**Cordless hair straightener: product brief**

**What and why**
- A rechargeable flat iron with two heated plates that the user squeezes onto a strand of hair.
- For travellers and commuters who touch up their hair away from a mains socket.

**Use**
- Three heat levels within 150 to 230 °C, the top one at least 190 °C. The thumb of the holding hand sets them, and the level in use can be seen.
- Takes a strand spread 65 mm wide and holds it evenly: no gap over 0.2 mm between the shut plates.
- Opens by itself to at least 20 mm between the plates at every point. Shuts with at most 5 N under the thumb.
- Ready within 5 minutes on any level.
- 30 minutes of use per charge on every level.
- Charges overnight (8 hours) from an ordinary 5 V USB-C charger and cable.

**Size and mass**
- Held shut, it fits a bag pocket of 225 x 45 x 45 mm.
- At most 185 g. This is firm, because it is held at head height.

**Life and surroundings**
- 30,000 squeezes.
- Steamy bathrooms and damp hair; never under water.
- Survives a 1 m drop, and 20 N pulling the tips apart.
- The grip stays below 50 °C.
- Household safety standard for hair care appliances, IEC 60335-2-23.

**Business**
- 100,000 a year.
- Factory cost at most €14, for a shelf price near €50.
- We mould and assemble small household appliances. Assembly is by hand, with simple fixtures.
- The tooling budget covers at most 12 new moulds.

---

**Energy against mass**

An open iron loses most of its heat to the air, so I start there. I estimate 9.7 W of loss per plate at 170 °C, 11.5 W at 190 °C and 13.3 W at 210 °C, still to be tested. Those are my three levels. About 13 % of the cell's energy is lost in its own resistance and the wiring. Half an hour at 210 °C then needs 2 x 13.3 / 0.87 x 0.5 = 15.3 Wh.

One 18650 cell of 3,000 mAh holds 11.1 Wh and weighs 48 g. With it the iron comes to 165 g. Two would make 213 g. A single 21700 of about 70 g holds 5 Ah x 3.7 V = 18.5 Wh, but at 187 g before its larger housing it breaks the firm limit. I drew the iron round one 18650, which falls short, most of all on the upper levels. A custom flat pack would make a slimmer grip, but the cost aim favours a standard cell.

The plates are 75 mm long, with 73 mm flat between their rounded ends. At 90 mm the loss would rise to about 16 W each, and the running time would fall by a sixth.

Each plate has its own ceramic heater, 0.68 ohm when hot. With 0.1 ohm in each heater's loop, 3.7 V drives 3.7 / 0.78 = 4.7 A and gives 15.3 W. In series the same heaters would give only about 9 W together. Cold, at 0.4 ohm, the pair would draw nearly 15 A, the cell's limit, so the controller pulses them in turn.

**Where the cell and the board go**

Cell and board end to end in one handle would make the iron over 250 mm long. Stacked, they would fit, but the charger and power transistors would warm the cell, and the other plate would still need wires through the hinge. So the cell lies in one arm and the 23 x 74.5 mm board in the other. The cell's cover bulges 3 mm past the meeting plane into a trough in the other cover, which saves that depth in the cell arm.

Behind each plate a bulkhead with a silicone pad holds back hot, damp air from the handle.

**Plates that meet**

Fixed plates would need to be parallel within 0.2 mm in 75 mm, or 0.15°. Moulded arms that flex won't hold that. Each plate therefore floats 0.6 mm on two silicone tubes and can rock to meet its mate.

The plate is an aluminium extrusion, sawn, trimmed and coated. One section gives the hot face, the heater's channel and the feet that hold the plate in. A stamped stainless bow wedges under those feet and presses the heater down. The carrier round the plate is PPS with 40 % glass, which stands the heat. It is symmetrical, so one hot mould serves both arms. A 0.5 mm silicone sheet lies behind it.

**The hinge, its spring and its wires**

A torsion spring round the pivot would have to be held in line while the pin goes through it. A compression spring stands in a cup by itself, which suits hand assembly. It sits 6.5 mm ahead of the pivot: 1 mm wire, 6.5 mm outside, 16 mm free and 10 N/mm. Its seats are 13.5 mm apart with the arms open and 12 mm shut, which gives 25 N and 40 N. Open, it turns the arm with 25 x 5.7 = 142 N·mm. Half the iron's weight, 0.8 N at about 90 mm, needs 72 N·mm.

Shoulders on the covers, 15 mm behind the pivot, stop the opening at 14.5°. With 20 N at the tips they carry 20 x 184.5 / 15 = 246 N, plus about 10 N from the spring. On two faces of 2 x 2 mm that is 32 MPa, so they are PPS too, with shell ribs right behind them.

The pivot is a 3.8 mm brass sleeve, tight in the cell shell's outer ears and turning in nylon bushes in the control shell's inner ears. It is 0.1 mm longer than the stack of ears, so its screw can be tight without binding them. The control shell's sides are notched for the outer ears. A web along each inner ear carries the bending past the notch.

Three power wires and four sensor wires cross the hinge. Combs grip them at both ends of a 55 mm loop behind the pivot, which shares out the 14.5° of movement. Chutes on the control cover guard the loops.

**Control and protection**

A button that steps through the levels leaves the thumb unsure which one is set. I use a slide switch with four detents, 2 mm apart, under a moulded knob. Three windows show the level. The switch powers only the controller, so a 0.3 A type will do.

Each plate has a thermistor, a transistor and a 257 °C thermal fuse. A third transistor can cut both heaters. The cell carries its own protection strip.

**Making it**

The shells are flame-retardant PBT with 30 % glass, parted at the rim, with slides for the hinge ears and nose. The covers are PPS and pull straight. The control arm's back panel is unfilled PPSU, so that its hooks can flex, with 0.4 mm free at each end for growth when hot. Caps and light strip are polycarbonate, and the knob is lacquered ABS. That makes nine injection moulds and one for the sealing pad. At 100,000 a year the clamp earns a progressive die, and the sleeve is headed from wire, which wastes less brass than turning. Cell, heaters, sensors, fuses, crimps, switch, bushes, screws and the band that holds the iron shut in a bag are bought.

**Putting it together**

On the bench, heater, thermistor, clamp and fuse go onto the plate, the leads are crimped, and the plate slides into its carrier. The panel snaps on and the bushes are pressed in. Each carrier hooks into its shell's nose and takes two screws. Knob, light strip and boards follow. With the arms laid tail to tail, the wires go into their combs, and the control cover is hooked in and screwed. The cell is soldered in, its plus last, and its cover fitted. Then come spring, folding, sleeve, screw and caps.

**Check against the brief**

- Pocket: met, within 225 x 45 x 45 mm. 202 mm long, 36 mm over the hinge caps, about 37 mm thick over hump and knob, or 37 + 3 = 40 mm with the thicker 21700. No latch holds it shut, so a silicone band, not in the model yet, comes in the box. It goes round both arms just ahead of the hump, about 105 mm from the pivot, where they are only 27 mm thick and it has to hold 40 x 6.5 / 105 = 2.5 N. The plates begin there, and silicone stands the 140 °C expected at the rims but fingers don't, so the instructions must say to let the iron cool before the band goes on.
- Mass: met, 165 g as drawn against 185 g; missed with the 21700 until the grams below are saved.
- Strand width: met, 73 mm flat for a 65 mm strand.
- Heat levels: 170, 190 and 210 °C, to be tested. At 3.7 V the top level has only 15.3 - 13.3 = 2 W per plate left for the hair, and below 3.7 x √(13.3 / 15.3) = 3.45 V it can't hold 210 °C at all. A lower heater resistance has to be worked out before release.
- Thumb control and level display: met. Only the switch's detent keeps the iron off in a bag. It needs a catch that the thumb must press before the knob leaves its off position.
- Even hold: to be tested. The tubes take about 4.5 N; beyond that the plate bears on its carrier.
- Opening: met, 26 mm at the plates' rear ends, where 20 mm is asked, and more toward the tip.
- Squeeze: to be tested. I expect 40 x 6.5 / 72.5 = 3.6 N at the slider, or 4.6 N when the thumb also lifts the arm's weight. Friction in the bushes and the stiffness of the wires come on top and may use up the rest of the 5 N; if so, the spring must be made softer.
- Ready in 5 minutes: estimated at 4 for the top level, to be tested, also with a part-used cell, which heats more slowly.
- 30 minutes per charge: missed. I expect about 30, 25 and 22 minutes on the three levels, less what warming up and the hair take. It needs a 5 Ah 21700, and 187 - 185 = 2 g plus what housing and ribs add must be saved elsewhere. Whether its spare 18.5 - 15.3 = 3.2 Wh covers warming up and the hair at 210 °C, and the lower cut-off allows the half hour, is to be tested.
- Charging: 3.0 Ah at 0.8 A takes 3.8 hours and 5 Ah would take 6.3, each plus the final taper; to be tested.
- 30,000 squeezes: to be tested, with the wire loops and the spring's plastic seats, which carry about 2.3 MPa and may creep.
- 20 N at the tips: to be tested. I estimate 80 MPa at the control shell's webs.
- 1 m drop: to be tested. The cell strikes its cover with an estimated 170 N, or about 170 x 70 / 48 = 248 N with the 21700, and the cover's hooks and the carrier's lugs must hold it.
- Grip below 50 °C: to be tested. Heating stops only when the cell reaches 60 °C. That limit must come down until both handles test below 50 °C, which may shorten the running time. Beside the plates I expect 140 °C at the rims, or 150 °C on a towel, and 110 °C on the panel. Nobody can hold it there, and the PBT needs an ageing test. Raised ribs there must keep skin off the hot walls; their height has to be worked out and tested.
- Steam: to be tested. The pads are baffles, and the housing is not waterproof.
- IEC 60335-2-23: to be tested.
- Moulds: met, 10 of the 12 allowed, or 11 if the catch needs its own.
- Cost: not costed; the parts and labour have to be added up against the €14 before release. The standard cell, shared carrier and headed sleeve serve it.

**Next**

The model that follows has none of these changes yet.

1. Draw the catch and ribs, work out the lower heater resistance, add up the cost, and find the cut-off by test. Release waits for this.
2. Save the grams and redraw the cell arm. Release waits for this too.

design.py (build123d, millimetres) builds the pieces and their assembly, and ends with product, the parts list, where each made piece names the folder of its shop programs. Its other words: bodies: what moves as one, the first standing still; joins: how the copies of a body hold; joints: a tree, each at 0 in the pose drawn; holds_by: the pair that keeps a setting, or hand, or load; flexible: thin and springy; stops: copies that meet at the end of a range; springs: their two ends; cables: drawn only; order: each copy with the way it comes from, and how far; show: about six seconds of the product at work; stands: false if it is held, hung or bolted down; yearly: how many are made in a year; spec: the ratings, loads, sizes and flows of such a product; turn: leaves its place by turning. Part 1 of 2:

FILE: design.py
"""Cordless hair straightener. Each arm is drawn about the pivot: x across, y toward the tip, z out from the plane where the plates meet."""
import functools
import math

from build123d import *


OPEN = 14.5  # degrees between the arms at rest
DRAFT = 0.6
GAP = 0.2  # between mouldings

# Shells
REAR, TIP, RIM = -17.5, 184.5, 3.5
HALF, FAR = 14, 20  # half width at the tip; the hump's side of the handle
MID = (FAR - HALF) / 2
WALL, CROWN = 1.6, 2.4  # CROWN: the control shell's wall, with the panel's recess in it
TAIL, NOSE, BLUNT = 9.5, 7.5, 2.3  # depths of the round ends, and their fullness
HUMP_END, RAMP, TAIL_RAMP = 102, 20, 16
SIDE = ((-HALF, RIM), (-13.2, 7.4), (-11, 10.3), (-7.5, 12.4))
SLIM = (*SIDE, (-4, 13.4), (0, 13.7), (4, 13.4), *((-x, z) for x, z in SIDE[::-1]))
CONTROL_HUMP = (*SIDE, (-4, 13.4), (0, 14), (6, 15), (12, 14.9), (16.7, 12), (19.2, 7.8), (FAR, RIM))
CELL_HUMP = (*SIDE, (-4, 14.6), (0, 17.6), (6, 19.4), (12, 17.9), (16.7, 13.4), (19.2, 8.4), (FAR, RIM))

# Panel, lights and slider
PANEL_HALF, PANEL_REAR, PANEL_NECK, PANEL_TIP, PANEL_T = 9.5, -10.5, (86, 100), 179, 1.2
PANEL_SHORT = 0.2  # more gap at each end, for its growth when hot
LIGHT_X, LIGHT_YS, LIGHT = -5, (64, 71.5, 79), (5, 1.8)
BAR, BAR_Z = (2.6, 24, 1.1), 9.1  # joins the light pipes
SLOT_AT, SLOT, TRAVEL = (6, 72.5), (20.4, 7.4), 6
FLANGE, FLANGE_Z, FLANGE_T, KNOB_TOP, KNOB_DISH = (27, 8.8), 11.8, 1.1, 17.3, 60
SWITCH, STEM = (6, 14, 3.5), 2

# Hinge
CAP_R, CAP_H = 7.5, 1.9
EAR_OUT, EAR_FLOOR, EAR_IN = 16, 13.4, 12  # the outer ears' faces from MID
HUB_R, HUB_T, HUB_OUT = 3.8, 2, 11.25  # HUB_OUT: the inner ears' faces from MID
BUSH_BORE, BUSH_D, BUSH_FLANGE, BUSH_PLAY, TIGHT = 4, 5, (7.5, 0.5), 0.2, 0.03  # pressing a bush in takes TIGHT of its play
PIVOT_D = BUSH_BORE - BUSH_PLAY  # the sleeve runs in two bushes, and is tight in the outer ears
TAB_Y, TAB_W, TAB_ROOM, BARB, CAP_CATCH = 6, 3, 1.7, 0.35, EAR_IN - EAR_OUT - 0.15
SPRING_Y, SPRING_D, SPRING_WIRE, SEAT_Z = 6.5, 6.5, 1, 6
SIN, COS = math.sin(math.radians(OPEN / 2)), math.cos(math.radians(OPEN / 2))
SPRING_AT, SPRING_L = SPRING_Y * COS - SEAT_Z * SIN, 2 * (SEAT_Z * COS + SPRING_Y * SIN - SPRING_D / 2 * SIN / COS)

# Plates and what lies behind them
PLATE_W, PLATE_L, PLATE_Y, PLATE_T, PLATE_R, PLATE_EDGE = 24, 75, 141.5, 1.4, 1.5, 1
LEG_X, FOOT_X, FOOT_Z, LEG_T = 5.3, (4.2, 7.6), 4.2, 1
FOOT_RAMP, RAMP_ANGLE = 0.9, 30  # each end of a foot is chamfered, to ride up on its pad
FLOAT = 0.6
FRAME_HALF, FRAME_Z, FRAME_REAR, FRAME_FRONT = 13.2, 1, PLATE_Y - PLATE_L / 2 - 0.3, PLATE_Y + PLATE_L / 2 + GAP
TROUGH_X, FLOOR_Z, CARRIER_T = 7.8, 7.9, 1.2
STATIONS, LIP_L = (112, 171), 10  # the carriers' lips
NOSE_W, NOSE_Z, NOSE_IN = 6, 4.7, 1.6  # a carrier's tongue fills a slot in its shell's nose
LUG_XS, LUG_Y, LUG_Z, LUG_T, LUG_HALF, LUG_SCREW_L = (-5.5, 5.5), 98.4, 5.5, 1, 2.6, 5  # the carrier is screwed down here, behind the plate
LUG_GAP, LUG_R = 6.6, 1.5  # the splices lie between the lugs; LUG_R: at their roots
PAD_X, PAD_D, PAD_WALL, PAD_L = sum(FOOT_X) / 2, 3.1, 0.5, 30
KEEL_W, KEEL_H, KEEL_SLOT = 1.2, 1.1, 1  # a pad's keel is pressed into a slot in the carrier's floor
PAD_SEAT = math.sqrt(PAD_D ** 2 - KEEL_W ** 2) / 2  # from the tube's axis to that floor
SHIELD, SHIELD_PINS, SHIELD_HOLE, SHEET_R = (14, 74, 0.5), (-15, 15), 3, 1.5
HEATER, LEAD_X, LEAD_D = (10, 55, 1.3), 3.5, 1
CLAMP_T, CLAMP_R, CLAMP_PILOT = 0.3, 1.2, 1.5
CLAMP_LOW, CLAMP_HIGH = PLATE_T + HEATER[2] + CLAMP_T / 2, FOOT_Z - CLAMP_T / 2
CLAMP_BOW = ((5, CLAMP_HIGH), (17, CLAMP_LOW), (HEATER[1] / 2 + 0.5, CLAMP_LOW), (HEATER[1] / 2 + 1.5, CLAMP_LOW - 1))  # y and z from its middle
CLAMP_LEG, CLAMP_WING = 4, ((LEG_X + 0.15, 0.05), (LEG_X - GAP, 0.4), (LEG_X - GAP, 4))  # x and y of a wing, whose pointed barb bites the channel's wall
BEAD_D, BEAD_L, BEAD_Y = 1, 2, -2.5  # the thermistor under the clamp
WELD_D, WELD_L = 0.9, 4  # the sleeve over the weld of each of its wires
FUSE_D, FUSE_L, FUSE_NECK = 4, 11, 3  # FUSE_NECK: straight lead at its seal
FUSE_Y, FUSE_Z = PLATE_Y - (CLAMP_BOW[1][0] + CLAMP_BOW[2][0]) / 2, CLAMP_LOW + (CLAMP_T + FUSE_D) / 2  # on the clamp's rear leg
SPLICE_Y, SPLICE_L, SPLICE_WALL, SPLICE_PITCH, BORE_Z = 97, 5, 0.5, 2.1, 0.6  # the crimps stand on edge between the sealing pad and the plate
SPLICES = {"feed": (SPLICE_PITCH, FUSE_Z + BORE_Z), "link": (-SPLICE_PITCH, FUSE_Z + 0.9), "return": (0, FUSE_Z + BORE_Z)}  # x and z

# Covers
COVER_T, COVER_YS = 1.3, (CAP_R + 0.3, 99)
FACE_Z = RIM - COVER_T
BULGE_X, BULGE_Y, BULGE_TOP, BULGE_R = (-11.5, 17.5), (11, 87.5), -3, 3.5
BULGE_T, BULGE_ROOM = 1.1, 0.9  # its wall, and the room over it for the plates' float and the arms' flex
TONGUE_HALF, STOP_X, STOP_W, STOP_YS, HOOK_IN = 8.9, 7, 2, (-16, -14), 1.6
FOAM = (12, 50, 1.5)
NECK_HALF, NECK_YS = 4.3, (-13.8, -4)  # the wires pass on both sides of it, behind the pivot
CHUTE_W, CHUTE_T, CHUTE_PLAY, CHUTE_FRONT, CHUTE_END = 6.3, 1, 0.3, -TAB_Y - 0.9, -RIM - 0.5  # a channel round each pair of loops, deep in the tails' gap and clear of the caps' tabs
CHEEK_X, CHEEK_Y = NECK_HALF + CHUTE_W + 2 * CHUTE_PLAY, -7.2  # a wall in each shell's tail carries the chute's outer side on
WEB_XS, WEB_END_X, WEB_ROOT, WEB_R = (9.8, 11.8), 10.8, 13, 2.5  # a web along each inner ear: its faces from MID at its root, and its radius into the ear

# Electrics and fastenings
CELL_D, CELL_L, CELL_TAB, CELL_AT, CELL_BAY, CELL_PLAY = 18.4, 67, 0.6, (6, 48.5, 8.3), 68.2, 0.3  # 18650 cell with its end insulators
STRIP, STRIP_Y, SENSOR_Y = (2.5, 24, 6), -5, 13  # its protection strip and its thermistor, from its middle
BOARD_X, BOARD_Y, BOARD_Z, BOARD_T, BOARD_R = (-8, 15), (13.5, 88), 7, 1, 1
BOARD_SCREWS, SCREW_HOLE = ((11.5, 33), (11.5, 52)), 2.2
PORT_X, PORT_Y, PORT_Z = (MID - 5.5, MID + 5.5), (-15.6, -0.6), 4.8  # the socket board
PORT_PINS, PIN_D, PIN_HOLE = ((MID - 3.4, -2.8), (MID + 3.4, -2.8)), 1.5, 1.7
PADS = {"B-": (-5.8, 15.7), "H2": (3.2, 15.7), "H1": (8.2, 15.7), "B+": (12.6, 15.7), "5V": (-1.5, 30.3), "0V": (1.2, 30.3), "T1": (-3.2, 41.4), "T2": (-4.1, 43.2),
        "S1": (-3.2, 56.6), "S2": (-5.2, 56.6), "P1": (-1.2, 85.8), "P2": (1.2, 85.8), "H+": (7, 85.3)}  # where the wires are soldered
PORT_PADS = {"5V": (MID - 1, -2.2), "0V": (MID + 1, -2.2)}
POWER_WIRE, SENSOR_WIRE, UNDER_Z, PINCH = 1.8, 0.7, 6.1, 0.85  # 0.5 and 0.05 mm2 of 0.08 strands in silicone, the plates' sensors in PTFE; slots are PINCH of a wire wide
GRIP_XS, GRIP_Y, GRIP_Z = (7.3, 9.9), 10.5, 5.2  # the slots that hold the wires ahead of the hinge, each side of MID
LANE_XS, LOOP_XS, LOOP_Y, LOOP_R = (6.2, 8.1), (6.8, 8.7), -3, 8.5  # from there they pass inside the hubs and turn in the chutes
USB = (9.4, 3.5)  # round a USB-C receptacle of 8.94 x 3.26
SEAL_Y, SEAL_GATE, SEAL_Z, SEAL_SQUEEZE = 92, (16, 7.5), 5.4, 0.8  # SEAL_Z: the root of the pad's lip
SEAL_WIRES = {"P1": (-5, SENSOR_WIRE), "P2": (-2.5, SENSOR_WIRE), "return": (0.5, POWER_WIRE), "feed": (3.5, POWER_WIRE)}  # x and size
SCREW_D, SCREW_L, PILOT_D, CLEAR_D, BOSS_D, RIB = 2, 6, 1.6, 2.3, 4.4, 1.1
LONG_HOOKS = [(-PANEL_HALF, y, -1, 5.8, 10.5) for y in (18, 56)] + [(0, 11.3, 1, 8.2, 12.6), (0, 75.3, 1, 8.8, 12.6)]  # x, y, side, catch, root
SHORT_HOOKS = [(side * PANEL_HALF, y, side, 8.7, 10.5) for side, y in ((-1, 98), (-1, 122), (1, 122), (-1, 151), (1, 151))]  # short, to clear the carrier: the panel's arch is their spring
HOOKS = LONG_HOOKS + SHORT_HOOKS
HOOK_W, HOOK_PLAY, HOOK_T, HOOK_BARB, HOOK_NOSE = 4, 0.15, 1.05, 0.3, 0.7
TUCK_W, TUCK_Z, TUCK_IN = 6, 11.5, 1.2  # the panel's tip tucks under the shell
SLEEVE_L, SLEEVE_HEAD, SLEEVE_HEX = 2 * EAR_FLOOR + 0.1, (6.5, 2), (2.5, 1.5)  # the head takes a 2.5 mm hex key
THREAD = (2.5, 7.5, 2.05, 10.5)  # M2.5: size, depth, drill, its depth
UP = (Align.CENTER, Align.CENTER, Align.MIN)


def ease(t):
    t = min(max(t, 0), 1)
    return t * t * (3 - 2 * t)


def swell(y):
    """How much of the hump stands at y."""
    return ease((HUMP_END - y) / RAMP)


def section(y, size, hump, side, top):
    """The arm's outline at y, moved in by the walls at its sides and top, and shrunk to size at a round end."""
    rise = swell(y) * ease((y - REAR) / TAIL_RAMP)
    outer = [Vector(x + (u - x) * swell(y), y, z + (w - z) * rise) for (x, z), (u, w) in zip(SLIM, hump)]
    walls = [(side + top) / 2, *[top] * (len(outer) - 4), (side + top) / 2]
    inner = [p + (b - a).normalized().cross(Vector(0, -wall, 0)) for a, p, b, wall in zip(outer, outer[1:], outer[2:], walls)]
    points = [outer[0] + (side - 0.03, 0, -0.6), *inner, outer[-1] + (0.03 - side, 0, -0.6)]  # it starts just under the rim
    centre = Vector((outer[0].X + outer[-1].X) / 2, y, RIM)
    points = [centre + (p - centre) * size for p in points]
    steps = [(b - a).length for a, b in ((points[0], points[1]), (points[-2], points[-1]))]
    leans = [Vector(0.03, 0, 1) * steps[0], Vector(0.03, 0, -1) * steps[1]]
    arch = Edge.make_spline(points, leans, parameters=list(range(len(points))), scale=False)
    return Wire([arch, Edge.make_line(points[-1], points[0])])


@functools.cache
def arm(hump, side=0, top=0):
    """The solid form of an arm, or of the room that walls of these sizes leave in it."""
    turns = [math.radians(a) for a in (5, 15, 29, 45, 62, 78)]
    dome = [(math.cos(t) ** (2 / BLUNT), math.sin(t) ** (2 / BLUNT)) for t in turns]
    first, last, count = REAR + TAIL, TIP - NOSE, 54
    rows = [(first - (TAIL - side) * out, size) for out, size in dome]
    rows += [(first + 1 + (last - first - 2) * k / count, 1) for k in range(count + 1)]
    rows += [(last + (NOSE - side) * out, size) for out, size in dome[::-1]]
    form = Solid.make_loft([section(y, size, hump, side, top) for y, size in rows])
    return form if side else form.split(Plane.XY.offset(RIM))


def rib(x, y, w, l, z0, z1=20):
    """A block of w x l at its free end z0, which grows by its draft toward z1."""
    grow = 2 * abs(z1 - z0) * math.tan(math.radians(DRAFT))
    with BuildPart() as p:
        with BuildSketch(Plane((x, y, z1), x_dir=(1, 0, 0), z_dir=(0, 0, z0 - z1))):
            Rectangle(w + grow, l + grow)
        extrude(amount=abs(z1 - z0), taper=DRAFT)
    return p.part


def post(x, y, d, z0, z1=20, draft=DRAFT):
    """A round post of d at its free end z0, which grows by its draft toward z1."""
    h = abs(z1 - z0)
    return Solid.make_cone(d / 2, d / 2 + h * math.tan(math.radians(draft)), h, Plane((x, y, z0), z_dir=(0, 0, z1 - z0)))


def across(side, offset):
    """A plane square to the pivot, that far to one side of the hinge's middle; it faces outward."""
    return Plane((MID + side * offset, 0, 0), x_dir=(0, side, 0), z_dir=(side, 0, 0))


def panel_prism(grow=0, short=0):
    rear, tip = PANEL_REAR + short, PANEL_TIP - short
    corners = [(-PANEL_HALF, rear), (0, rear), (0, PANEL_NECK[0]), (PANEL_HALF, PANEL_NECK[1]), (PANEL_HALF, tip), (-PANEL_HALF, tip)]
    with BuildPart() as p:
        with BuildSketch(Plane.XY.offset(RIM + 2)):
            with BuildLine():
                FilletPolyline(corners, radius=(4.6, 4.6, 14, 16, 8, 8), close=True)
            make_face()
            if grow:
                offset(amount=grow)
        extrude(amount=15)
    return p.part


def light_windows(grow):
    with BuildPart() as p:
        with BuildSketch(Plane.XY.offset(BOARD_Z + 3)):
            with Locations([(LIGHT_X, y) for y in LIGHT_YS]):
                SlotOverall(LIGHT[0] + grow, LIGHT[1] + grow, rotation=90)
        extrude(amount=5, taper=DRAFT)
    return p.part


def wire_grips():
    """Two combs, whose slots pinch the wires so that only their loops bend at the hinge."""
    slot = PINCH * POWER_WIRE
    with BuildPart() as p:
        add([rib(MID + side * sum(GRIP_XS) / 2, GRIP_Y, GRIP_XS[1] - GRIP_XS[0] + slot + 2, RIB, GRIP_Z) for side in (-1, 1)])
        add([rib(MID + side * x, GRIP_Y, slot, 3, UNDER_Z + POWER_WIRE / 2, RIM) for side in (-1, 1) for x in GRIP_XS], mode=Mode.SUBTRACT)
    return p.part


def nose_slot():
    return Solid.make_box(NOSE_W + GAP, 30, CARRIER_T + 0.1, Plane((-(NOSE_W + GAP) / 2, TIP - 3, NOSE_Z)))


def bulkhead():
    """The wall between the plate and the handle, with a gate for the sealing pad."""
    return rib(0, SEAL_Y, 40, RIB, RIM) - rib(0, SEAL_Y, SEAL_GATE[0], 5, SEAL_GATE[1], 0)


def shell(hump, crown, fittings, screws=()):
    """A hollow arm with its fittings, wire grips and bulkhead, a slot and bosses for carrier and cover, and ribs behind the heat shield and the cover's shoulders and beside the chutes."""
    screws = [*[(x, LUG_Y, LUG_Z, LUG_T, LUG_SCREW_L) for x in LUG_XS], (MID, SPRING_Y, SEAT_Z, COVER_T, SCREW_L), *screws]
    with BuildPart() as inside:
        add([*fittings, wire_grips(), bulkhead()])
        add([post(x, y, BOSS_D, z + t) for x, y, z, t, length in screws])
        add([rib(0, y, SHIELD[0], RIB, FLOOR_Z + CARRIER_T + SHIELD[2]) for y in (*STATIONS, PLATE_Y)])
        add([rib(MID + side * STOP_X, STOP_YS[1] - 2, STOP_W, 4, RIM) for side in (-1, 1)])
        add([rib(MID + side * (CHEEK_X + RIB / 2), CHEEK_Y - 5, RIB, 10, RIM) for side in (-1, 1)])
        add(arm(hump, WALL - 0.6, crown - 0.6), mode=Mode.INTERSECT)
    with BuildPart() as p:
        add(arm(hump))
        add(arm(hump, WALL, crown), mode=Mode.SUBTRACT)
        add(inside.part)
        add([post(x, y, PILOT_D, z + length + 0.7, z) for x, y, z, t, length in screws], mode=Mode.SUBTRACT)
        add(nose_slot(), mode=Mode.SUBTRACT)
    return p.part


def ears(hump, crown, inner, outer, radius, flare):
    """A pair of ears round the pivot, which run up into the shell's wall."""
    with BuildPart() as room:
        add(arm(hump, WALL - 0.6, crown - 0.6))
        add(Solid.make_box(60, 30, 20, Plane((-30, -15, RIM - 20))))
    with BuildPart() as p:
        with BuildSketch(across(1, 0)):
            with BuildLine():
                arc = CenterArc((0, 0), radius, 180 + flare, 180 - 2 * flare)
                Polyline(arc @ 1, arc @ 1 + (arc % 1) * 20, arc @ 0 - (arc % 0) * 20, arc @ 0)
            make_face()
        extrude(amount=20, both=True)
        add([rib(MID + side * (inner + outer) / 2, 0, outer - inner, 30, -radius - 1) for side in (-1, 1)], mode=Mode.INTERSECT)
        add(room.part, mode=Mode.INTERSECT)
    return p.part


def ear_web(side):
    """It carries the arm's bending past the hinge notch, from the tail's stop to the wire grip, which is tied to the side wall."""
    (inner, outer), reach = WEB_XS, HUB_R + WEB_R
    plan = [(CHEEK_X + GAP, REAR), (outer, REAR), (outer, GRIP_Y), (WEB_END_X, GRIP_Y), (inner, reach), (inner, CHEEK_Y)]
    with BuildPart() as p:
        with BuildSketch(Plane.XY.offset(WEB_ROOT)):
            Polygon([(MID + side * x, y) for x, y in plan[::side]], align=None)
        extrude(amount=GRIP_Z - WEB_ROOT, taper=DRAFT)
        add(rib(MID + side * (WEB_END_X + 4), GRIP_Y, 8, RIB, GRIP_Z))
        with BuildSketch(across(side, inner + GAP)):
            with Locations((0, GRIP_Z - WEB_R)):
                Rectangle(2 * reach, 2 * WEB_R, align=(Align.CENTER, Align.MIN))
                with GridLocations(2 * reach, 0, 2, 1):
                    Circle(WEB_R, mode=Mode.SUBTRACT)
        extrude(amount=HUB_OUT - inner - GAP)
    return p.part


def hinge_notch(side):
    """Room in the control shell for an outer ear and its cap."""
    return Solid.make_cylinder(CAP_R + 0.3, 30, across(side, EAR_IN - 0.1))


def hub_bore(side):
    return Solid.make_cylinder((BUSH_D - TIGHT) / 2, 30, across(side, HUB_OUT - HUB_T - 0.6))


def ear_hollow(side):
    """An outer ear's seat for the cap, its recess, the sleeve's hole and the windows for the cap's tabs."""
    with BuildPart() as p:
        add(Solid.make_cylinder(CAP_R, 30, across(side, EAR_OUT)))
        add(Solid.make_cone(TAB_Y + 0.3, TAB_Y + 0.4, EAR_OUT - EAR_FLOOR, across(side, EAR_FLOOR)))
        with BuildSketch(across(side, EAR_IN - 0.5)):
            Circle((PIVOT_D - TIGHT) / 2)
            with GridLocations(2 * TAB_Y - TAB_ROOM, 0, 2, 1):
                Rectangle(TAB_ROOM, TAB_W + 0.3)
        extrude(amount=EAR_FLOOR - EAR_IN + 0.5)
    return p.part


def tuck_pocket():
    return rib(0, PANEL_TIP, TUCK_W + 2 * GAP, 2 * (TUCK_IN + GAP), TUCK_Z, TUCK_Z - 3)


def barb_pockets():
    return [rib(x, y, 2 * HOOK_BARB + 0.6, HOOK_W + 0.8, catch, RIM) for x, y, side, catch, root in SHORT_HOOKS]


def make_control_shell():
    fittings = [rib(x + side * 0.7, y, 1.4, HOOK_W, catch) for x, y, side, catch, root in LONG_HOOKS]
    fittings += [post(x, y, 3.2, PORT_Z + BOARD_T) for x, y in PORT_PINS] + [post(x, y, PIN_D, PORT_Z, PORT_Z + 2) for x, y in PORT_PINS]
    fittings += [rib(BOARD_X[0], y, 3, RIB, BOARD_Z + BOARD_T) for y in (32, 48, 86)]
    fittings += [ear_web(side) for side in (-1, 1)]
    with BuildPart() as recess:
        add(panel_prism(GAP))
        add(arm(CONTROL_HUMP, PANEL_T + HOOK_PLAY, PANEL_T + HOOK_PLAY), mode=Mode.SUBTRACT)
    with BuildPart() as p:
        add(shell(CONTROL_HUMP, CROWN, fittings, [(x, y, BOARD_Z, BOARD_T, SCREW_L) for x, y in BOARD_SCREWS]))
        add([hinge_notch(side) for side in (-1, 1)], mode=Mode.SUBTRACT)
        add(ears(CONTROL_HUMP, CROWN, HUB_OUT - HUB_T, HUB_OUT, HUB_R, 4))
        add([hub_bore(side) for side in (-1, 1)], mode=Mode.SUBTRACT)
        add(recess.part, mode=Mode.SUBTRACT)
        add(light_windows(0.3), mode=Mode.SUBTRACT)
        add([rib(x - side * 0.75, y, 1.55, HOOK_W + 1, 15, RIM) for x, y, side, catch, root in HOOKS], mode=Mode.SUBTRACT)
        add(barb_pockets(), mode=Mode.SUBTRACT)
        add([tuck_pocket(), rib(0, PANEL_TIP - 1.5, TUCK_W + 2 * GAP, 3, 15, TUCK_Z - 3)], mode=Mode.SUBTRACT)
        add(socket_notch(), mode=Mode.SUBTRACT)
        add(knob_pocket(), mode=Mode.SUBTRACT)
        with BuildSketch(Plane.XY.offset(FLANGE_Z)):
            with Locations(SLOT_AT):
                SlotOverall(*SLOT, rotation=90)
        extrude(amount=5, mode=Mode.SUBTRACT)
    return p.part

def knob_pocket():
    """The flat on which the knob's flange slides."""
    return rib(*SLOT_AT, FLANGE[1] + 2 * GAP, FLANGE[0] + TRAVEL + 1, FLANGE_Z + FLANGE_T + 0.1, BOARD_Z + 2)


def socket_notch():
    top = PORT_Z + BOARD_T
    return rib(MID, REAR + 1, USB[0], 8, top + USB[1], 0) + rib(MID, REAR + 1, PORT_X[1] - PORT_X[0] + 2 * GAP, 6, top + 0.1, 0)

def make_cell_shell():
    x, y, z = CELL_AT
    with BuildPart() as cradle:
        add([rib(x, y + way * 20, 40, RIB, z) for way in (-1, 1)])
        add(Solid.make_cylinder(CELL_D / 2 + CELL_PLAY, CELL_L, Plane((x, y - CELL_L / 2, z - CELL_PLAY), z_dir=(0, 1, 0))), mode=Mode.SUBTRACT)
        add([rib(x, y + (CELL_TAB + way * (CELL_BAY + RIB)) / 2, 40, RIB, z) for way in (-1, 1)])
    with BuildPart() as p:
        add(shell(CELL_HUMP, WALL, [cradle.part, rib(MID, SPRING_Y, 40, RIB, SEAT_Z + 2)]))  # the rib ties the spring's boss to the ears
        add(ears(CELL_HUMP, WALL, EAR_IN + 0.1, EAR_OUT + 0.1, CAP_R, 1))
        add([ear_hollow(side) for side in (-1, 1)], mode=Mode.SUBTRACT)
        mirror(about=Plane.XY, mode=Mode.REPLACE)
    return p.part


def make_panel():
    with BuildPart() as hooks:
        for x, y, side, catch, root in HOOKS:
            with BuildSketch(Plane.XZ.offset(-y)):
                front = [(-0.05, root + 2), (0, catch), (0.12 + HOOK_BARB, catch), (0.12 + HOOK_BARB, catch - 0.1), (0, catch - HOOK_NOSE)]
                back = [(-HOOK_T, catch - HOOK_NOSE), (-HOOK_T - 0.05, root - 0.3), (-HOOK_T - 0.4, root + 0.2), (-HOOK_T - 0.4, root + 2)]  # flared at the root
                Polygon([(x + side * u, z) for u, z in (front + back)[::side]], align=None)
            extrude(amount=HOOK_W / 2, both=True)
        with BuildSketch(Plane.YZ):
            tuck = [(-1.3, 3), (-1.25, -PANEL_T), (TUCK_IN, -PANEL_T), (TUCK_IN, 0), (-0.15, 0), (-0.15, 3)]
            Polygon([(PANEL_TIP - PANEL_SHORT + u, TUCK_Z + w) for u, w in tuck], align=None)
        extrude(amount=TUCK_W / 2, both=True)
        add(arm(CONTROL_HUMP, PANEL_T / 2, PANEL_T / 2), mode=Mode.INTERSECT)
    with BuildPart() as p:
        add(arm(CONTROL_HUMP))
        add(panel_prism(short=PANEL_SHORT), mode=Mode.INTERSECT)
        add(arm(CONTROL_HUMP, PANEL_T, PANEL_T), mode=Mode.SUBTRACT)
        add(hooks.part)
        add(light_windows(GAP), mode=Mode.SUBTRACT)
    return p.part


def mound(inset, z0, z1, taper, edge=0):
    """The form of the bulge over the cell, from z0 to its top at z1."""
    with BuildPart() as p:
        with BuildSketch(Plane((sum(BULGE_X) / 2, sum(BULGE_Y) / 2, z0), x_dir=(1, 0, 0), z_dir=(0, 0, z1 - z0))):
            RectangleRounded(BULGE_X[1] - BULGE_X[0] - 2 * inset, BULGE_Y[1] - BULGE_Y[0] - 2 * inset, 5 - inset)
        extrude(amount=abs(z1 - z0), taper=taper)
        if edge:
            fillet(p.edges().group_by(Axis.Z)[-(z1 > z0)], edge)
    return p.part


def spring_cup():
    return post(MID, SPRING_Y, SPRING_D + 0.4, SEAT_Z, FACE_Z, 9)


def cover(raised, hollow, inset=0):
    """An inner cover: it lies on the rim, hooks under the carrier, and is screwed down through the spring's cup."""
    back, step = COVER_YS
    front, tail = FRAME_REAR - 0.1, REAR + 0.6
    flank = [(HALF + (FAR - HALF) * swell(y), y) for y in (HUMP_END - RAMP, 86, 90, 94, step)]
    with BuildPart() as p:
        with BuildSketch(Plane.XY.offset(FACE_Z)):
            with BuildLine():
                Spline(flank)
                Polyline(flank[-1], (FRAME_HALF, step), (FRAME_HALF, front), (-FRAME_HALF, front), (-FRAME_HALF, step), (-HALF, step), (-HALF, back), (FAR, back), flank[0])
            make_face()
            with Locations((MID, (tail + back + 5) / 2)):
                RectangleRounded(2 * TONGUE_HALF, back + 5 - tail, 3)
            with Locations([(MID + side * (NECK_HALF + inset + 3), (sum(NECK_YS) + inset) / 2) for side in (-1, 1)]):
                RectangleRounded(6, NECK_YS[1] - NECK_YS[0] - inset, 1, mode=Mode.SUBTRACT)
        extrude(amount=COVER_T)
        fillet([e for e in p.edges().group_by(Axis.Z)[0] if e.length > 60], 0.6)
        add(raised)
        add(hollow, mode=Mode.SUBTRACT)
        add(rib(0, front - 0.6, 2 * FRAME_HALF - 0.1, 1.15, FRAME_Z, FACE_Z))  # closes the frame behind the plate
        add([rib(x, 47, RIB, 66, RIM + 1.3, RIM) for x in (-HALF + WALL + 0.8, FAR - WALL - 0.8)])  # lips inside the shell's walls
        add([rib(side * 10.5, front + HOOK_IN - 2.5, 2.2, 5, RIM + 1.2, RIM) for side in (-1, 1)])
        add(post(MID, SPRING_Y, SPRING_D + 3, SEAT_Z + COVER_T, RIM, 9))
        add(spring_cup(), mode=Mode.SUBTRACT)
        add(post(MID, SPRING_Y, CLEAR_D, SEAT_Z), mode=Mode.SUBTRACT)
        with BuildSketch(*[Plane.YZ.offset(MID + side * STOP_X) for side in (-1, 1)]):  # the two covers' shoulders meet when the arms are open, right over the shells' ribs
            Polygon([(y, -y * math.tan(math.radians(OPEN / 2))) for y in STOP_YS] + [(y, FACE_Z) for y in STOP_YS[::-1]], align=None)
        extrude(amount=STOP_W / 2, both=True)
    return p.part


def make_cell_cover():
    with BuildPart() as p:
        add(cover(mound(0, FACE_Z, BULGE_TOP, 12, BULGE_R), mound(BULGE_T - 0.25, RIM, BULGE_TOP + BULGE_T, 12, BULGE_R - BULGE_T)))
        add([rib(MID + side * 2.6, STOP_YS[1] / 2 + 1, RIB, 3 - STOP_YS[1], RIM + 2, RIM) for side in (-1, 1)])  # stiffen the neck
        add(rib(MID, STOP_YS[1] - RIB / 2, 2 * (STOP_X - GAP) - STOP_W, RIB, RIM + 2, RIM))  # and the bar between its shoulders
        mirror(about=Plane.XY, mode=Mode.REPLACE)
    return p.part


def chute(side):
    """A channel, open toward the pivot, that covers and guides two loops. It reaches through the cell cover even when the arms are shut."""
    with BuildPart() as p:
        with BuildSketch(Plane((MID + side * (NECK_HALF + CHUTE_PLAY + CHUTE_W / 2), NECK_YS[0] + CHUTE_PLAY, RIM))):
            depth = CHUTE_FRONT - NECK_YS[0] - CHUTE_PLAY
            RectangleRounded(CHUTE_W, 2 * depth, 1.5, align=(Align.CENTER, Align.MIN))
            offset(amount=-CHUTE_T, mode=Mode.SUBTRACT)
            split(bisect_by=Plane.XZ.offset(-depth))
        extrude(amount=CHUTE_END - RIM, taper=DRAFT)
        fillet(p.edges().group_by(Axis.Z)[0], 0.3)
    return p.part


def make_control_cover():
    floor = BULGE_ROOM - BULGE_TOP  # the other cover's bulge nests in a trough
    with BuildPart() as p:
        add(cover(mound(0, RIM, floor + BULGE_T, 15), mound(0.4, FACE_Z, floor, 30), CHUTE_PLAY + CHUTE_T - GAP))
        add([chute(side) for side in (-1, 1)])
        add(rib(*SLOT_AT, RIB, 8, BOARD_Z, floor + BULGE_T))  # backs the board under the switch
        add([rib(MID + side * 2.6, (PORT_Y[0] + 2) / 2, RIB, 4 - PORT_Y[0], PORT_Z, RIM) for side in (-1, 1)])  # hold the socket board on its pins, and stiffen the neck
        add(rib(MID, PORT_Y[0] - 0.65, PORT_X[1] - PORT_X[0], RIB, PORT_Z + BOARD_T - 0.1, RIM))  # fills the notch under the socket
    return p.part


def plate_section():
    """Half of the extrusion: the face, and a leg whose foot holds the clamp inside and the carrier's lip outside."""
    inner, outer, sole = *FOOT_X, FOOT_Z + LEG_T
    half = [(PLATE_W / 2, 0), (PLATE_W / 2, PLATE_T), (LEG_X + LEG_T, PLATE_T), (LEG_X + LEG_T, FOOT_Z), (outer, FOOT_Z), (outer, sole),
            (inner, sole), (inner, FOOT_Z), (LEG_X, FOOT_Z), (LEG_X, PLATE_T)]
    with BuildSketch() as s:
        Polygon(half + [(-x, z) for x, z in half[::-1]], align=None)
        fillet(s.vertices().group_by(Axis.Y)[-1], 0.4)
        fillet(s.vertices().group_by(Axis.Y)[0], PLATE_EDGE)
    return s.sketch


def make_plate():
    with BuildPart() as face:
        with BuildSketch():
            RectangleRounded(PLATE_W, PLATE_L, PLATE_R)
        extrude(amount=2 * FOOT_Z)
        fillet(face.edges().group_by(Axis.Z)[0], PLATE_EDGE)
    with BuildPart() as p:
        with BuildSketch(Plane.XZ):
            add(plate_section())
        extrude(amount=PLATE_L / 2, both=True)
        add(face.part, mode=Mode.INTERSECT)
        with BuildSketch(Plane.YZ):
            end, sole = PLATE_L / 2, FOOT_Z + LEG_T
            Polygon((end, sole - FOOT_RAMP), (end, sole), (end - FOOT_RAMP / math.tan(math.radians(RAMP_ANGLE)), sole), align=None)
            mirror(about=Plane.YZ)
        extrude(amount=PLATE_W / 2, both=True, mode=Mode.SUBTRACT)
    return p.part


def trough(half, z0, z1, rear, front):
    """A prism along the carrier, with drafted sides and chamfered corners."""
    side = [(half, z0), (half - 0.08, z1 - (half - 6.8)), (6.8, z1)]
    with BuildPart() as p:
        with BuildSketch(Plane.XZ.offset(-front)):
            Polygon(side + [(-x, z) for x, z in side[::-1]], align=None)
        extrude(amount=front - rear)
    return p.part


def lip_windows():
    return [rib(side * 8, y, 5, LIP_L, FOOT_Z, 12) for side in (-1, 1) for y in STATIONS]


def over_lugs():
    """The room for the shell's bosses, rounded at the lugs' roots."""
    with BuildPart() as p:
        add(rib(0, FRAME_REAR - CARRIER_T - 5, 30, 10, LUG_Z + LUG_T))
        fillet(p.edges().group_by(Axis.Z)[0].sort_by(Axis.Y)[-1], LUG_R)
    return p.part


def lugs():
    """The trough runs on behind the plate, clear of its feet, and takes a screw on each side of an arch for the leads."""
    with BuildPart() as arch:
        add(rib(0, LUG_Y, LUG_GAP, 20, FLOOR_Z, 0))
        fillet(arch.edges().group_by(Axis.Z)[-1].filter_by(Axis.Y), 0.6)
    with BuildPart() as p:
        add(trough(TROUGH_X + CARRIER_T, RIM, FLOOR_Z + CARRIER_T, LUG_Y - LUG_HALF, FRAME_REAR))
        add([rib(0, LUG_Y, 2 * TROUGH_X, 20, LUG_Z, 0), arch.part, over_lugs()], mode=Mode.SUBTRACT)
        add([post(x, LUG_Y, CLEAR_D, LUG_Z) for x in LUG_XS], mode=Mode.SUBTRACT)
    return p.part


def make_carrier():
    front = FRAME_FRONT
    with BuildPart() as p:
        with BuildSketch(Plane.XY.offset(RIM)) as frame:
            with BuildLine():
                ThreePointArc((FRAME_HALF, front + 1), (0, TIP), (-FRAME_HALF, front + 1))
                Polyline((-FRAME_HALF, front + 1), (-FRAME_HALF, FRAME_REAR), (FRAME_HALF, FRAME_REAR), (FRAME_HALF, front + 1))
            make_face()
            fillet(frame.vertices().group_by(Axis.Y)[-1], 3)
        extrude(amount=FRAME_Z - RIM)
        fillet([e for e in p.edges().group_by(Axis.Z)[0] if e.center().Y > FRAME_REAR + 1], 0.4)
        with BuildSketch(Plane.XY.offset(FRAME_Z)):  # the plate floats in this pocket
            with Locations((0, PLATE_Y - 2)):
                RectangleRounded(PLATE_W + 2 * GAP, PLATE_L + 4 + 2 * GAP, PLATE_R)
        extrude(amount=PLATE_T + FLOAT - FRAME_Z, mode=Mode.SUBTRACT)
        add(trough(TROUGH_X + CARRIER_T, RIM, FLOOR_Z + CARRIER_T, FRAME_REAR, front))
        add(trough(TROUGH_X + 0.05, 0, FLOOR_Z, FRAME_REAR, front), mode=Mode.SUBTRACT)
        add([rib(side * 7.6, y, 2.2, LIP_L - 1, FOOT_Z, PLATE_T + FLOAT) for side in (-1, 1) for y in STATIONS])
        add(lip_windows(), mode=Mode.SUBTRACT)
        seat_x = PAD_X - PAD_D / 2 - 0.4 - RIB / 2  # a seat for each pad, with room to spread
        add([rib(side * seat_x, PLATE_Y, RIB, PAD_L + 2 * (GAP + RIB), FLOOR_Z - 1.2, FLOOR_Z) for side in (-1, 1)])
        add([rib(side * PAD_X, PLATE_Y, KEEL_SLOT, PAD_L + GAP, FLOOR_Z + CARRIER_T, FLOOR_Z - 0.5) for side in (-1, 1)], mode=Mode.SUBTRACT)
        add([post(0, PLATE_Y + y, SHIELD_HOLE - 0.05, FLOOR_Z + CARRIER_T + 0.8, FLOOR_Z + CARRIER_T) for y in SHIELD_PINS])
        add(lugs())
        add([rib(side * (TROUGH_X + 2.2), FRAME_REAR + HOOK_IN + 0.8, 3, RIB, RIM + 2, RIM) for side in (-1, 1)])  # gussets, where the cover's hooks pull
        with BuildSketch(Plane.YZ):
            end, stem, top = TIP - GAP, TIP - WALL - 0.5, NOSE_Z + CARRIER_T
            Polygon((stem - 1.4, RIM), (stem, RIM), (stem, NOSE_Z), (end, NOSE_Z), (end - 0.1, top), (stem - 1.35, top), align=None)
        extrude(amount=NOSE_W / 2, both=True)
    return p.part


def pad_section():
    with BuildSketch() as s:
        Rectangle(KEEL_W, PAD_SEAT + KEEL_H, align=(Align.CENTER, Align.MIN))
        fillet(s.vertices().group_by(Axis.Y)[-1], 0.4)
        Circle(PAD_D / 2)
        Circle(PAD_D / 2 - PAD_WALL, mode=Mode.SUBTRACT)
    return s.sketch


def make_float_pad():
    """A length of soft tube behind each of a plate's feet, keyed along all its length by a keel. The pair gives 5 N/mm and is squeezed 0.3."""
    with BuildPart() as p:
        with BuildSketch(Plane.XZ):
            add(pad_section())
        extrude(amount=PAD_L / 2, both=True)
    return p.part


def make_heat_shield():
    with BuildPart() as p:
        with BuildSketch():
            RectangleRounded(*SHIELD[:2], SHEET_R)
            with Locations([(0, y) for y in SHIELD_PINS]):
                Circle(SHIELD_HOLE / 2, mode=Mode.SUBTRACT)
        extrude(amount=SHIELD[2])
    return p.part


def make_heater_clamp():
    """A bow: its wings wedge under the plate's feet, its legs press the heater down, and its toes hook over the heater's ends."""
    shoulder, reach = CLAMP_WING[-1][1], CLAMP_BOW[-1][0] + 1
    quarter = [*CLAMP_WING, (CLAMP_LEG / 2, shoulder), (CLAMP_LEG / 2, reach)]
    half = [(x, -y) for x, y in quarter[::-1]] + quarter
    with BuildPart() as p:
        with BuildSketch(Plane.YZ):
            with BuildLine():
                FilletPolyline([(-y, z) for y, z in CLAMP_BOW[::-1]] + list(CLAMP_BOW), radius=CLAMP_R + CLAMP_T / 2)
            trace(line_width=CLAMP_T)
        extrude(amount=2 * LEG_X, both=True)
        with BuildSketch() as blank:
            Polygon(half + [(-x, -y) for x, y in half], align=None)
            fillet([v for v in blank.vertices() if abs(v.X) < CLAMP_LEG and abs(v.Y) < reach - 1], 0.5)
            Circle(CLAMP_PILOT / 2, mode=Mode.SUBTRACT)
        extrude(amount=FOOT_Z + 1, mode=Mode.INTERSECT)
    return p.part


def make_knob():
    top = FLANGE_Z + FLANGE_T
    length, width = SLOT[0] - TRAVEL - 0.6, SLOT[1] - 2 * GAP
    with BuildPart() as p:
        with BuildSketch(Plane.XY.offset(top)):
            SlotOverall(length, width, rotation=90)
        extrude(amount=KNOB_TOP - top, taper=1.5)
        with Locations((0, 0, KNOB_TOP - 0.5 + KNOB_DISH)):
            Cylinder(KNOB_DISH, 2 * width, rotation=(0, 90, 0), mode=Mode.SUBTRACT)
        fillet(p.faces().sort_by(Axis.Z)[-1].edges(), 0.4)
        with BuildSketch(Plane.XY.offset(KNOB_TOP - 1)):  # thumb ridge
            Ellipse(2.7, 1.1)
        extrude(amount=0.9)
        with BuildSketch(Plane.XY.offset(FLANGE_Z)):
            RectangleRounded(FLANGE[1], FLANGE[0], 1)
        extrude(amount=FLANGE_T)
        with BuildSketch(Plane.XY.offset(FLANGE_Z)):  # cored, with a fork for the switch's stem
            SlotOverall(length - 2.6, width - 2.6, rotation=90)
            with GridLocations(0, STEM + GAP + RIB, 1, 2):
                Rectangle(width, RIB, mode=Mode.SUBTRACT)
        extrude(amount=KNOB_TOP - 1.8 - FLANGE_Z, taper=DRAFT, mode=Mode.SUBTRACT)
    return p.part


def make_light_strip():
    with BuildPart() as p:
        add(light_windows(0))
        add(arm(CONTROL_HUMP), mode=Mode.INTERSECT)
        add(rib(LIGHT_X, LIGHT_YS[1], *BAR[:2], BAR_Z + BAR[2], BAR_Z))
        add([rib(LIGHT_X, LIGHT_YS[1] + way * (BAR[1] / 2 - 0.7), BAR[0] - GAP, 1.2, BOARD_Z + BOARD_T, BAR_Z) for way in (-1, 1)])
    return p.part


def make_sealing_pad():
    """A baffle against hot, damp air: it straddles the bulkhead, and its lip is squeezed on the cover and round each wire."""
    with BuildPart() as p:
        add(rib(0, SEAL_Y, SEAL_GATE[0] + 1.8, 3.6, SEAL_GATE[1] + 1.2, SEAL_Z))
        add(rib(0, SEAL_Y, SEAL_GATE[0], RIB, RIM - SEAL_SQUEEZE, SEAL_Z))
        add(bulkhead(), mode=Mode.SUBTRACT)
        with BuildSketch(Plane.XZ.offset(-SEAL_Y)):
            for x, d in SEAL_WIRES.values():
                with Locations((x, RIM + PINCH * d / 2 - 1)):
                    SlotCenterToCenter(2, PINCH * d, rotation=90)
        extrude(amount=3, both=True, mode=Mode.SUBTRACT)
    return p.part


def make_cell_pad():
    with BuildPart() as p:
        with BuildSketch():
            RectangleRounded(*FOAM[:2], SHEET_R)
        extrude(amount=FOAM[2])
    return p.part


def make_hinge_cap():
    radius, catch = CAP_R - 0.1, CAP_CATCH
    with BuildPart() as p:
        with BuildSketch(Plane.XZ) as profile:
            with BuildLine():
                Polyline((0, CAP_H), (0, 0), (radius, 0), (radius - 0.02, 1))
                TangentArc((0, CAP_H), (radius - 0.02, 1), tangent=(1, 0))
            make_face()
            fillet(profile.vertices().sort_by(Axis.X)[-2], 0.5)
        revolve(axis=Axis.Z)
        with BuildSketch(Plane.XZ):
            tab = [(-1.15, 0), (-1.08, catch - 1.1), (-0.08, catch - 1.1), (BARB, catch - 0.2), (BARB, catch), (-0.05, catch), (-0.05, 0)]
            Polygon([(TAB_Y + u, w) for u, w in tab], align=None)
            mirror(about=Plane.YZ)
        extrude(amount=TAB_W / 2, both=True)
    return p.part


def make_pivot_sleeve():
    size, depth, drill, deep = THREAD
    with BuildPart() as p:
        Cylinder(PIVOT_D / 2, SLEEVE_L, align=UP)
        Cylinder(SLEEVE_HEAD[0] / 2, SLEEVE_HEAD[1], align=(Align.CENTER, Align.CENTER, Align.MAX))
        fillet(p.edges().filter_by(GeomType.CIRCLE).sort_by(Axis.Z)[0], 0.4)
        chamfer(p.edges().sort_by(Axis.Z)[-1], 0.3)
        with BuildSketch(Plane.XY.offset(-SLEEVE_HEAD[1])):
            RegularPolygon(SLEEVE_HEX[0] / 2, 6, major_radius=False)
        extrude(amount=SLEEVE_HEX[1], mode=Mode.SUBTRACT)
        with BuildSketch(Plane.XZ):
            bore = [(0, 0), (0, deep + 0.3 * drill), (drill / 2, deep), (drill / 2, depth), (size / 2, depth), (size / 2, 0)]
            Polygon([(r, SLEEVE_L - d) for r, d in bore], align=None)
        revolve(axis=Axis.Z, mode=Mode.SUBTRACT)
    return p.part


def make_spring():  # drawn as the tube that its coils fill
    with BuildPart() as p:
        with BuildSketch():
            Circle(SPRING_D / 2)
            Circle(SPRING_D / 2 - SPRING_WIRE, mode=Mode.SUBTRACT)
        extrude(amount=SPRING_L)
    return p.part


def board(xs, ys, holes, d):
    with BuildPart() as p:
        with BuildSketch():
            with Locations((sum(xs) / 2, sum(ys) / 2)):
                RectangleRounded(xs[1] - xs[0], ys[1] - ys[0], BOARD_R)
            with Locations(*holes):
                Circle(d / 2, mode=Mode.SUBTRACT)
        extrude(amount=BOARD_T)
    return p.part


def make_control_board():
    return board(BOARD_X, BOARD_Y, BOARD_SCREWS, SCREW_HOLE)


def make_socket_board():
    return board(PORT_X, PORT_Y, PORT_PINS, PIN_HOLE)

# Bought parts


def make_pivot_bush():
    with BuildPart() as p:
        Cylinder(BUSH_FLANGE[0] / 2, BUSH_FLANGE[1], align=UP)
        Cylinder(BUSH_D / 2, HUB_T, align=(Align.CENTER, Align.CENTER, Align.MAX))
        Hole(BUSH_BORE / 2)
    return p.part

def lead(*corners, radius=1.5):
    """A sleeved lead, formed to run through these corners."""
    with BuildPart() as p:
        with BuildLine() as path:
            FilletPolyline(corners, radius=radius)
        with BuildSketch(Plane(path.line @ 0, z_dir=path.line % 0)):
            Circle(LEAD_D / 2)
        sweep()
    return p.part


def make_heater():
    """Its leads rise out of the plate's channel to their splices."""
    end, low = PLATE_Y - HEATER[1] / 2, PLATE_T + HEATER[2] / 2
    with BuildPart() as p:
        with Locations((0, PLATE_Y, PLATE_T)):
            Box(*HEATER, align=UP)
        for side, (x, z) in ((1, SPLICES["feed"]), (-1, SPLICES["link"])):
            z += side * BORE_Z
            add(lead((side * LEAD_X, end, low), (side * LEAD_X, end - 4, low), (x, SPLICE_Y + SPLICE_L + 0.6, z), (x, SPLICE_Y, z)))
    return p.part


def make_thermal_fuse():
    """Its front lead turns back, so that both are crimped behind the plate."""
    (x, z), radius = SPLICES["link"], 1.2
    turn = FUSE_Y + FUSE_L / 2 + FUSE_NECK + radius
    with BuildPart() as p:
        add(lead((0, SPLICE_Y, FUSE_Z), (0, turn, FUSE_Z), (x, turn, z + BORE_Z), (x, SPLICE_Y, z + BORE_Z), radius=radius))
        with Locations((0, FUSE_Y, FUSE_Z)):
            Cylinder(FUSE_D / 2, FUSE_L, rotation=(90, 0, 0))
    return p.part


def make_splice():
    """As crimped, on two leads that lie side by side."""
    with BuildPart() as p:
        with BuildSketch(Plane.XZ):
            SlotCenterToCenter(2 * BORE_Z, LEAD_D + 2 * SPLICE_WALL, rotation=90)
            with GridLocations(0, 2 * BORE_Z, 1, 2):
                Circle(LEAD_D / 2, mode=Mode.SUBTRACT)
        extrude(amount=-SPLICE_L)
    return p.part


def make_plate_thermistor():
    """It comes with its two PTFE wires welded on and sleeved; they run to the board without another joint."""
    with BuildPart() as p:
        Cylinder(BEAD_D / 2, BEAD_L, rotation=(0, 90, 0))
        Cylinder(0.1, 2 * LEAD_X, rotation=(0, 90, 0))
        with Locations([(side * LEAD_X, (WELD_D - WELD_L) / 2) for side in (-1, 1)]):
            Cylinder(WELD_D / 2, WELD_L, rotation=(90, 0, 0))
    return p.part


def make_cell():
    """Plus is the front tab; minus leaves through the protection strip, at that strip's rear end."""
    with BuildPart() as p:
        Cylinder(CELL_D / 2, CELL_L, rotation=(90, 0, 0))
        with Locations((0, (CELL_L + CELL_TAB) / 2, 1.5)):
            Box(5, CELL_TAB, 8)
        with Locations((0.5 - (CELL_D + STRIP[0]) / 2, STRIP_Y, 0)):
            Box(*STRIP)
    return p.part


def make_cell_thermistor():
    """A film sensor, taped round the cell's side."""
    with BuildPart() as p:
        with Locations((-CELL_D / 2, SENSOR_Y, 0)):
            Box(1.6, 8, 4)
        Cylinder(CELL_D / 2, CELL_L, rotation=(90, 0, 0), mode=Mode.SUBTRACT)
    return p.part


def make_switch():
    with BuildPart() as p:
        Box(*SWITCH, align=UP)
        with GridLocations(0, TRAVEL / 3, 1, 5):  # two rows of solder tags
            Box(SWITCH[0] + 2, 0.5, 0.2, align=UP)
        with Locations((0, 0, SWITCH[2] - 1.5)):
            Box(STEM + 0.1, STEM + TRAVEL, 1.5, align=UP, mode=Mode.SUBTRACT)
    return p.part


def make_switch_stem():
    with BuildPart() as p:
        with Locations((0, 0, SWITCH[2] - 1.5)):
            Box(STEM, STEM, 4.8, align=UP)
    return p.part


def screw(d, length, head_d, head_h, point, tip_d):
    with BuildPart() as p:
        with BuildSketch(Plane.XZ):
            Polygon((0, head_h), (0, -length), (tip_d / 2, -length), (d / 2, point - length), (d / 2, 0), (head_d / 2, 0), (head_d / 2, head_h / 2), (0.3 * head_d, head_h), align=None)
        revolve(axis=Axis.Z)
    return p.part


def make_screw():
    return screw(SCREW_D, SCREW_L, 3.8, 1.66, 1.6, 0.4)


def make_carrier_screw():
    return screw(SCREW_D, LUG_SCREW_L, 3.8, 1.66, 1.6, 0.4)


def make_pivot_screw():
    return screw(THREAD[0], 6, 5, 2.1, 0.3, 1.9)


# The iron stands on its tail, the cell arm upright, the control arm open toward -y.
PIVOT = Pos(0, 0, -REAR + 0.8)
UPRIGHT = PIVOT * Rot(90, 0, 0)
CONTROL = UPRIGHT * Rot(OPEN, 0, 0)
BETWEEN = UPRIGHT * Rot(OPEN / 2, 0, 0)
ARMS = (UPRIGHT * Rot(0, 180, 0), CONTROL)  # for the pieces that both arms have
FLIP = Rot(180, 0, 0)
CELL_PLACE = UPRIGHT * Pos(CELL_AT[0], CELL_AT[1], -CELL_AT[2])
OFF = Pos(SLOT_AT[0], SLOT_AT[1] - TRAVEL / 2)
BEAD_Z = PLATE_T + HEATER[2] + BEAD_D / 2
SPRING_FOOT = BETWEEN * Pos(MID, SPRING_AT, -SPRING_L / 2)

if __name__ == "__main__":
    carrier, plate, heater, clamp = make_carrier(), make_plate(), make_heater(), make_heater_clamp()
    shield, pad, cap, tapping = make_heat_shield(), make_float_pad(), make_hinge_cap(), make_screw()
    bead, fuse, splice, seal = make_plate_thermistor(), make_thermal_fuse(), make_splice(), make_sealing_pad()
    bush, short_screw = make_pivot_bush(), make_carrier_screw()
    assembly = Compound(children=[
        UPRIGHT * make_cell_shell(),  # Cell shell-1
        CONTROL * make_control_shell(),  # Control shell-1
        CONTROL * make_panel(),  # Panel-1
        UPRIGHT * make_cell_cover(),  # Cell cover-1
        CONTROL * make_control_cover(),  # Control cover-1
        *[a * carrier for a in ARMS],  # Plate carrier
        *[a * Pos(0, PLATE_Y, FLOOR_Z + CARRIER_T) * shield for a in ARMS],  # Heat shield
        *[a * Pos(x, PLATE_Y, FLOOR_Z - PAD_SEAT) * pad for a in ARMS for x in (-PAD_X, PAD_X)],  # Float pad
        *[a * Pos(0, PLATE_Y, 0) * plate for a in ARMS],  # Plate
        *[a * heater for a in ARMS],  # Heater
        *[a * Pos(0, PLATE_Y, 0) * clamp for a in ARMS],  # Heater clamp
        *[a * Pos(0, PLATE_Y + BEAD_Y, BEAD_Z) * bead for a in ARMS],  # Plate thermistor
        *[a * fuse for a in ARMS],  # Thermal fuse
        *[a * Pos(x, SPLICE_Y, z) * splice for a in ARMS for x, z in SPLICES.values()],  # Splice
        CONTROL * OFF * make_knob(),  # Slider knob-1
        CONTROL * make_light_strip(),  # Light strip-1
        CONTROL * Pos(0, 0, BOARD_Z) * make_control_board(),  # Control board-1
        CONTROL * Pos(*SLOT_AT, BOARD_Z + BOARD_T) * make_switch(),  # Slide switch-1
        CONTROL * OFF * Pos(0, 0, BOARD_Z + BOARD_T) * make_switch_stem(),  # Switch stem-1
        CONTROL * Pos(0, 0, PORT_Z) * make_socket_board(),  # Socket board-1
        *[a * seal for a in ARMS],  # Sealing pad
        CELL_PLACE * make_cell(),  # Cell-1
        CELL_PLACE * make_cell_thermistor(),  # Cell thermistor-1
        UPRIGHT * Pos(*CELL_AT[:2], -BULGE_TOP - BULGE_T - FOAM[2]) * make_cell_pad(),  # Cell pad-1
        SPRING_FOOT * make_spring(),  # Opening spring-1
        *[CONTROL * across(side, HUB_OUT + 0.08).location * bush for side in (-1, 1)],  # Pivot bush
        UPRIGHT * across(-1, EAR_FLOOR).location * FLIP * make_pivot_sleeve(),  # Pivot sleeve-1
        UPRIGHT * across(1, SLEEVE_L - EAR_FLOOR).location * make_pivot_screw(),  # Pivot screw-1
        *[UPRIGHT * across(side, EAR_OUT).location * cap for side in (-1, 1)],  # Hinge cap
        *[a * Pos(x, LUG_Y, LUG_Z) * FLIP * short_screw for a in ARMS for x in LUG_XS],  # Carrier screw
        UPRIGHT * Pos(MID, SPRING_Y, -SEAT_Z) * tapping,  # Screw-1
        CONTROL * Pos(MID, SPRING_Y, SEAT_Z) * FLIP * tapping,  # Screw-2
        *[CONTROL * Pos(x, y, BOARD_Z) * FLIP * tapping for x, y in BOARD_SCREWS],  # Screw
    ])


def at(place, *point):
    return list((place * Pos(*point)).position)


def way(place, *direction):
    return list(Vector(at(place, *direction)) - place.position)


def control(*points, body="control arm"):
    return [(body, Vector(at(CONTROL, *p))) for p in points]


def cell(*points, body="cell arm"):
    return [(body, Vector(at(UPRIGHT, x, y, -z))) for x, y, z in points]


def module(k, *points, part="arm"):
    """Points given as the plate is drawn, in the cell arm (1) or the control arm (2)."""
    return [(f"{('cell', 'control')[k - 1]} {part}", Vector(at(ARMS[k - 1], *p))) for p in points]


def wire(d, colour, route, insulation="silicone"):
    near = [route[0], *route, route[-1]]
    return {"d": d, "finish": f"{colour} {insulation}", "through": [[body, list(p), list((b - a).normalized())] for (body, p), (_, a), (_, b) in zip(route, near, near[2:])]}


def under(pad, *points):
    """From a pad, out of the board's underside, and along it through these points."""
    return control((*PADS[pad], BOARD_Z), *[(x, y, UNDER_Z) for x, y in points])


def hinge(side, slot, dx=0, dz=0):
    """From a grip in the control arm, through a chute behind the pivot, to the same grip in the cell arm: 55 mm, which share a stroke's 14.5 degrees."""
    grip, lane, loop = (MID + side * xs[slot] + dx for xs in (GRIP_XS, LANE_XS, LOOP_XS))
    z, r = UNDER_Z + dz, LOOP_R + dz
    half = [(grip, GRIP_Y + 1, z), (grip, GRIP_Y - 1, z), (lane, HUB_R, z + 1), (lane, -HUB_R, r), *[(loop, LOOP_Y - r * math.sin(t), r * math.cos(t)) for t in (0.7, 1.2)]]
    return control(*half) + cell(*half[::-1])


def sealed(k, name):
    """Through arm k's sealing pad, toward its plate."""
    x, d = SEAL_WIRES[name]
    return module(k, *[(x, SEAL_Y + y, RIM + d / 2) for y in (-2, 2)])


def spliced(k, name):
    x, z = SPLICES[name]
    return sealed(k, name) + module(k, (x, SPLICE_Y - 1.2, z), (x, SPLICE_Y, z), part="plate")
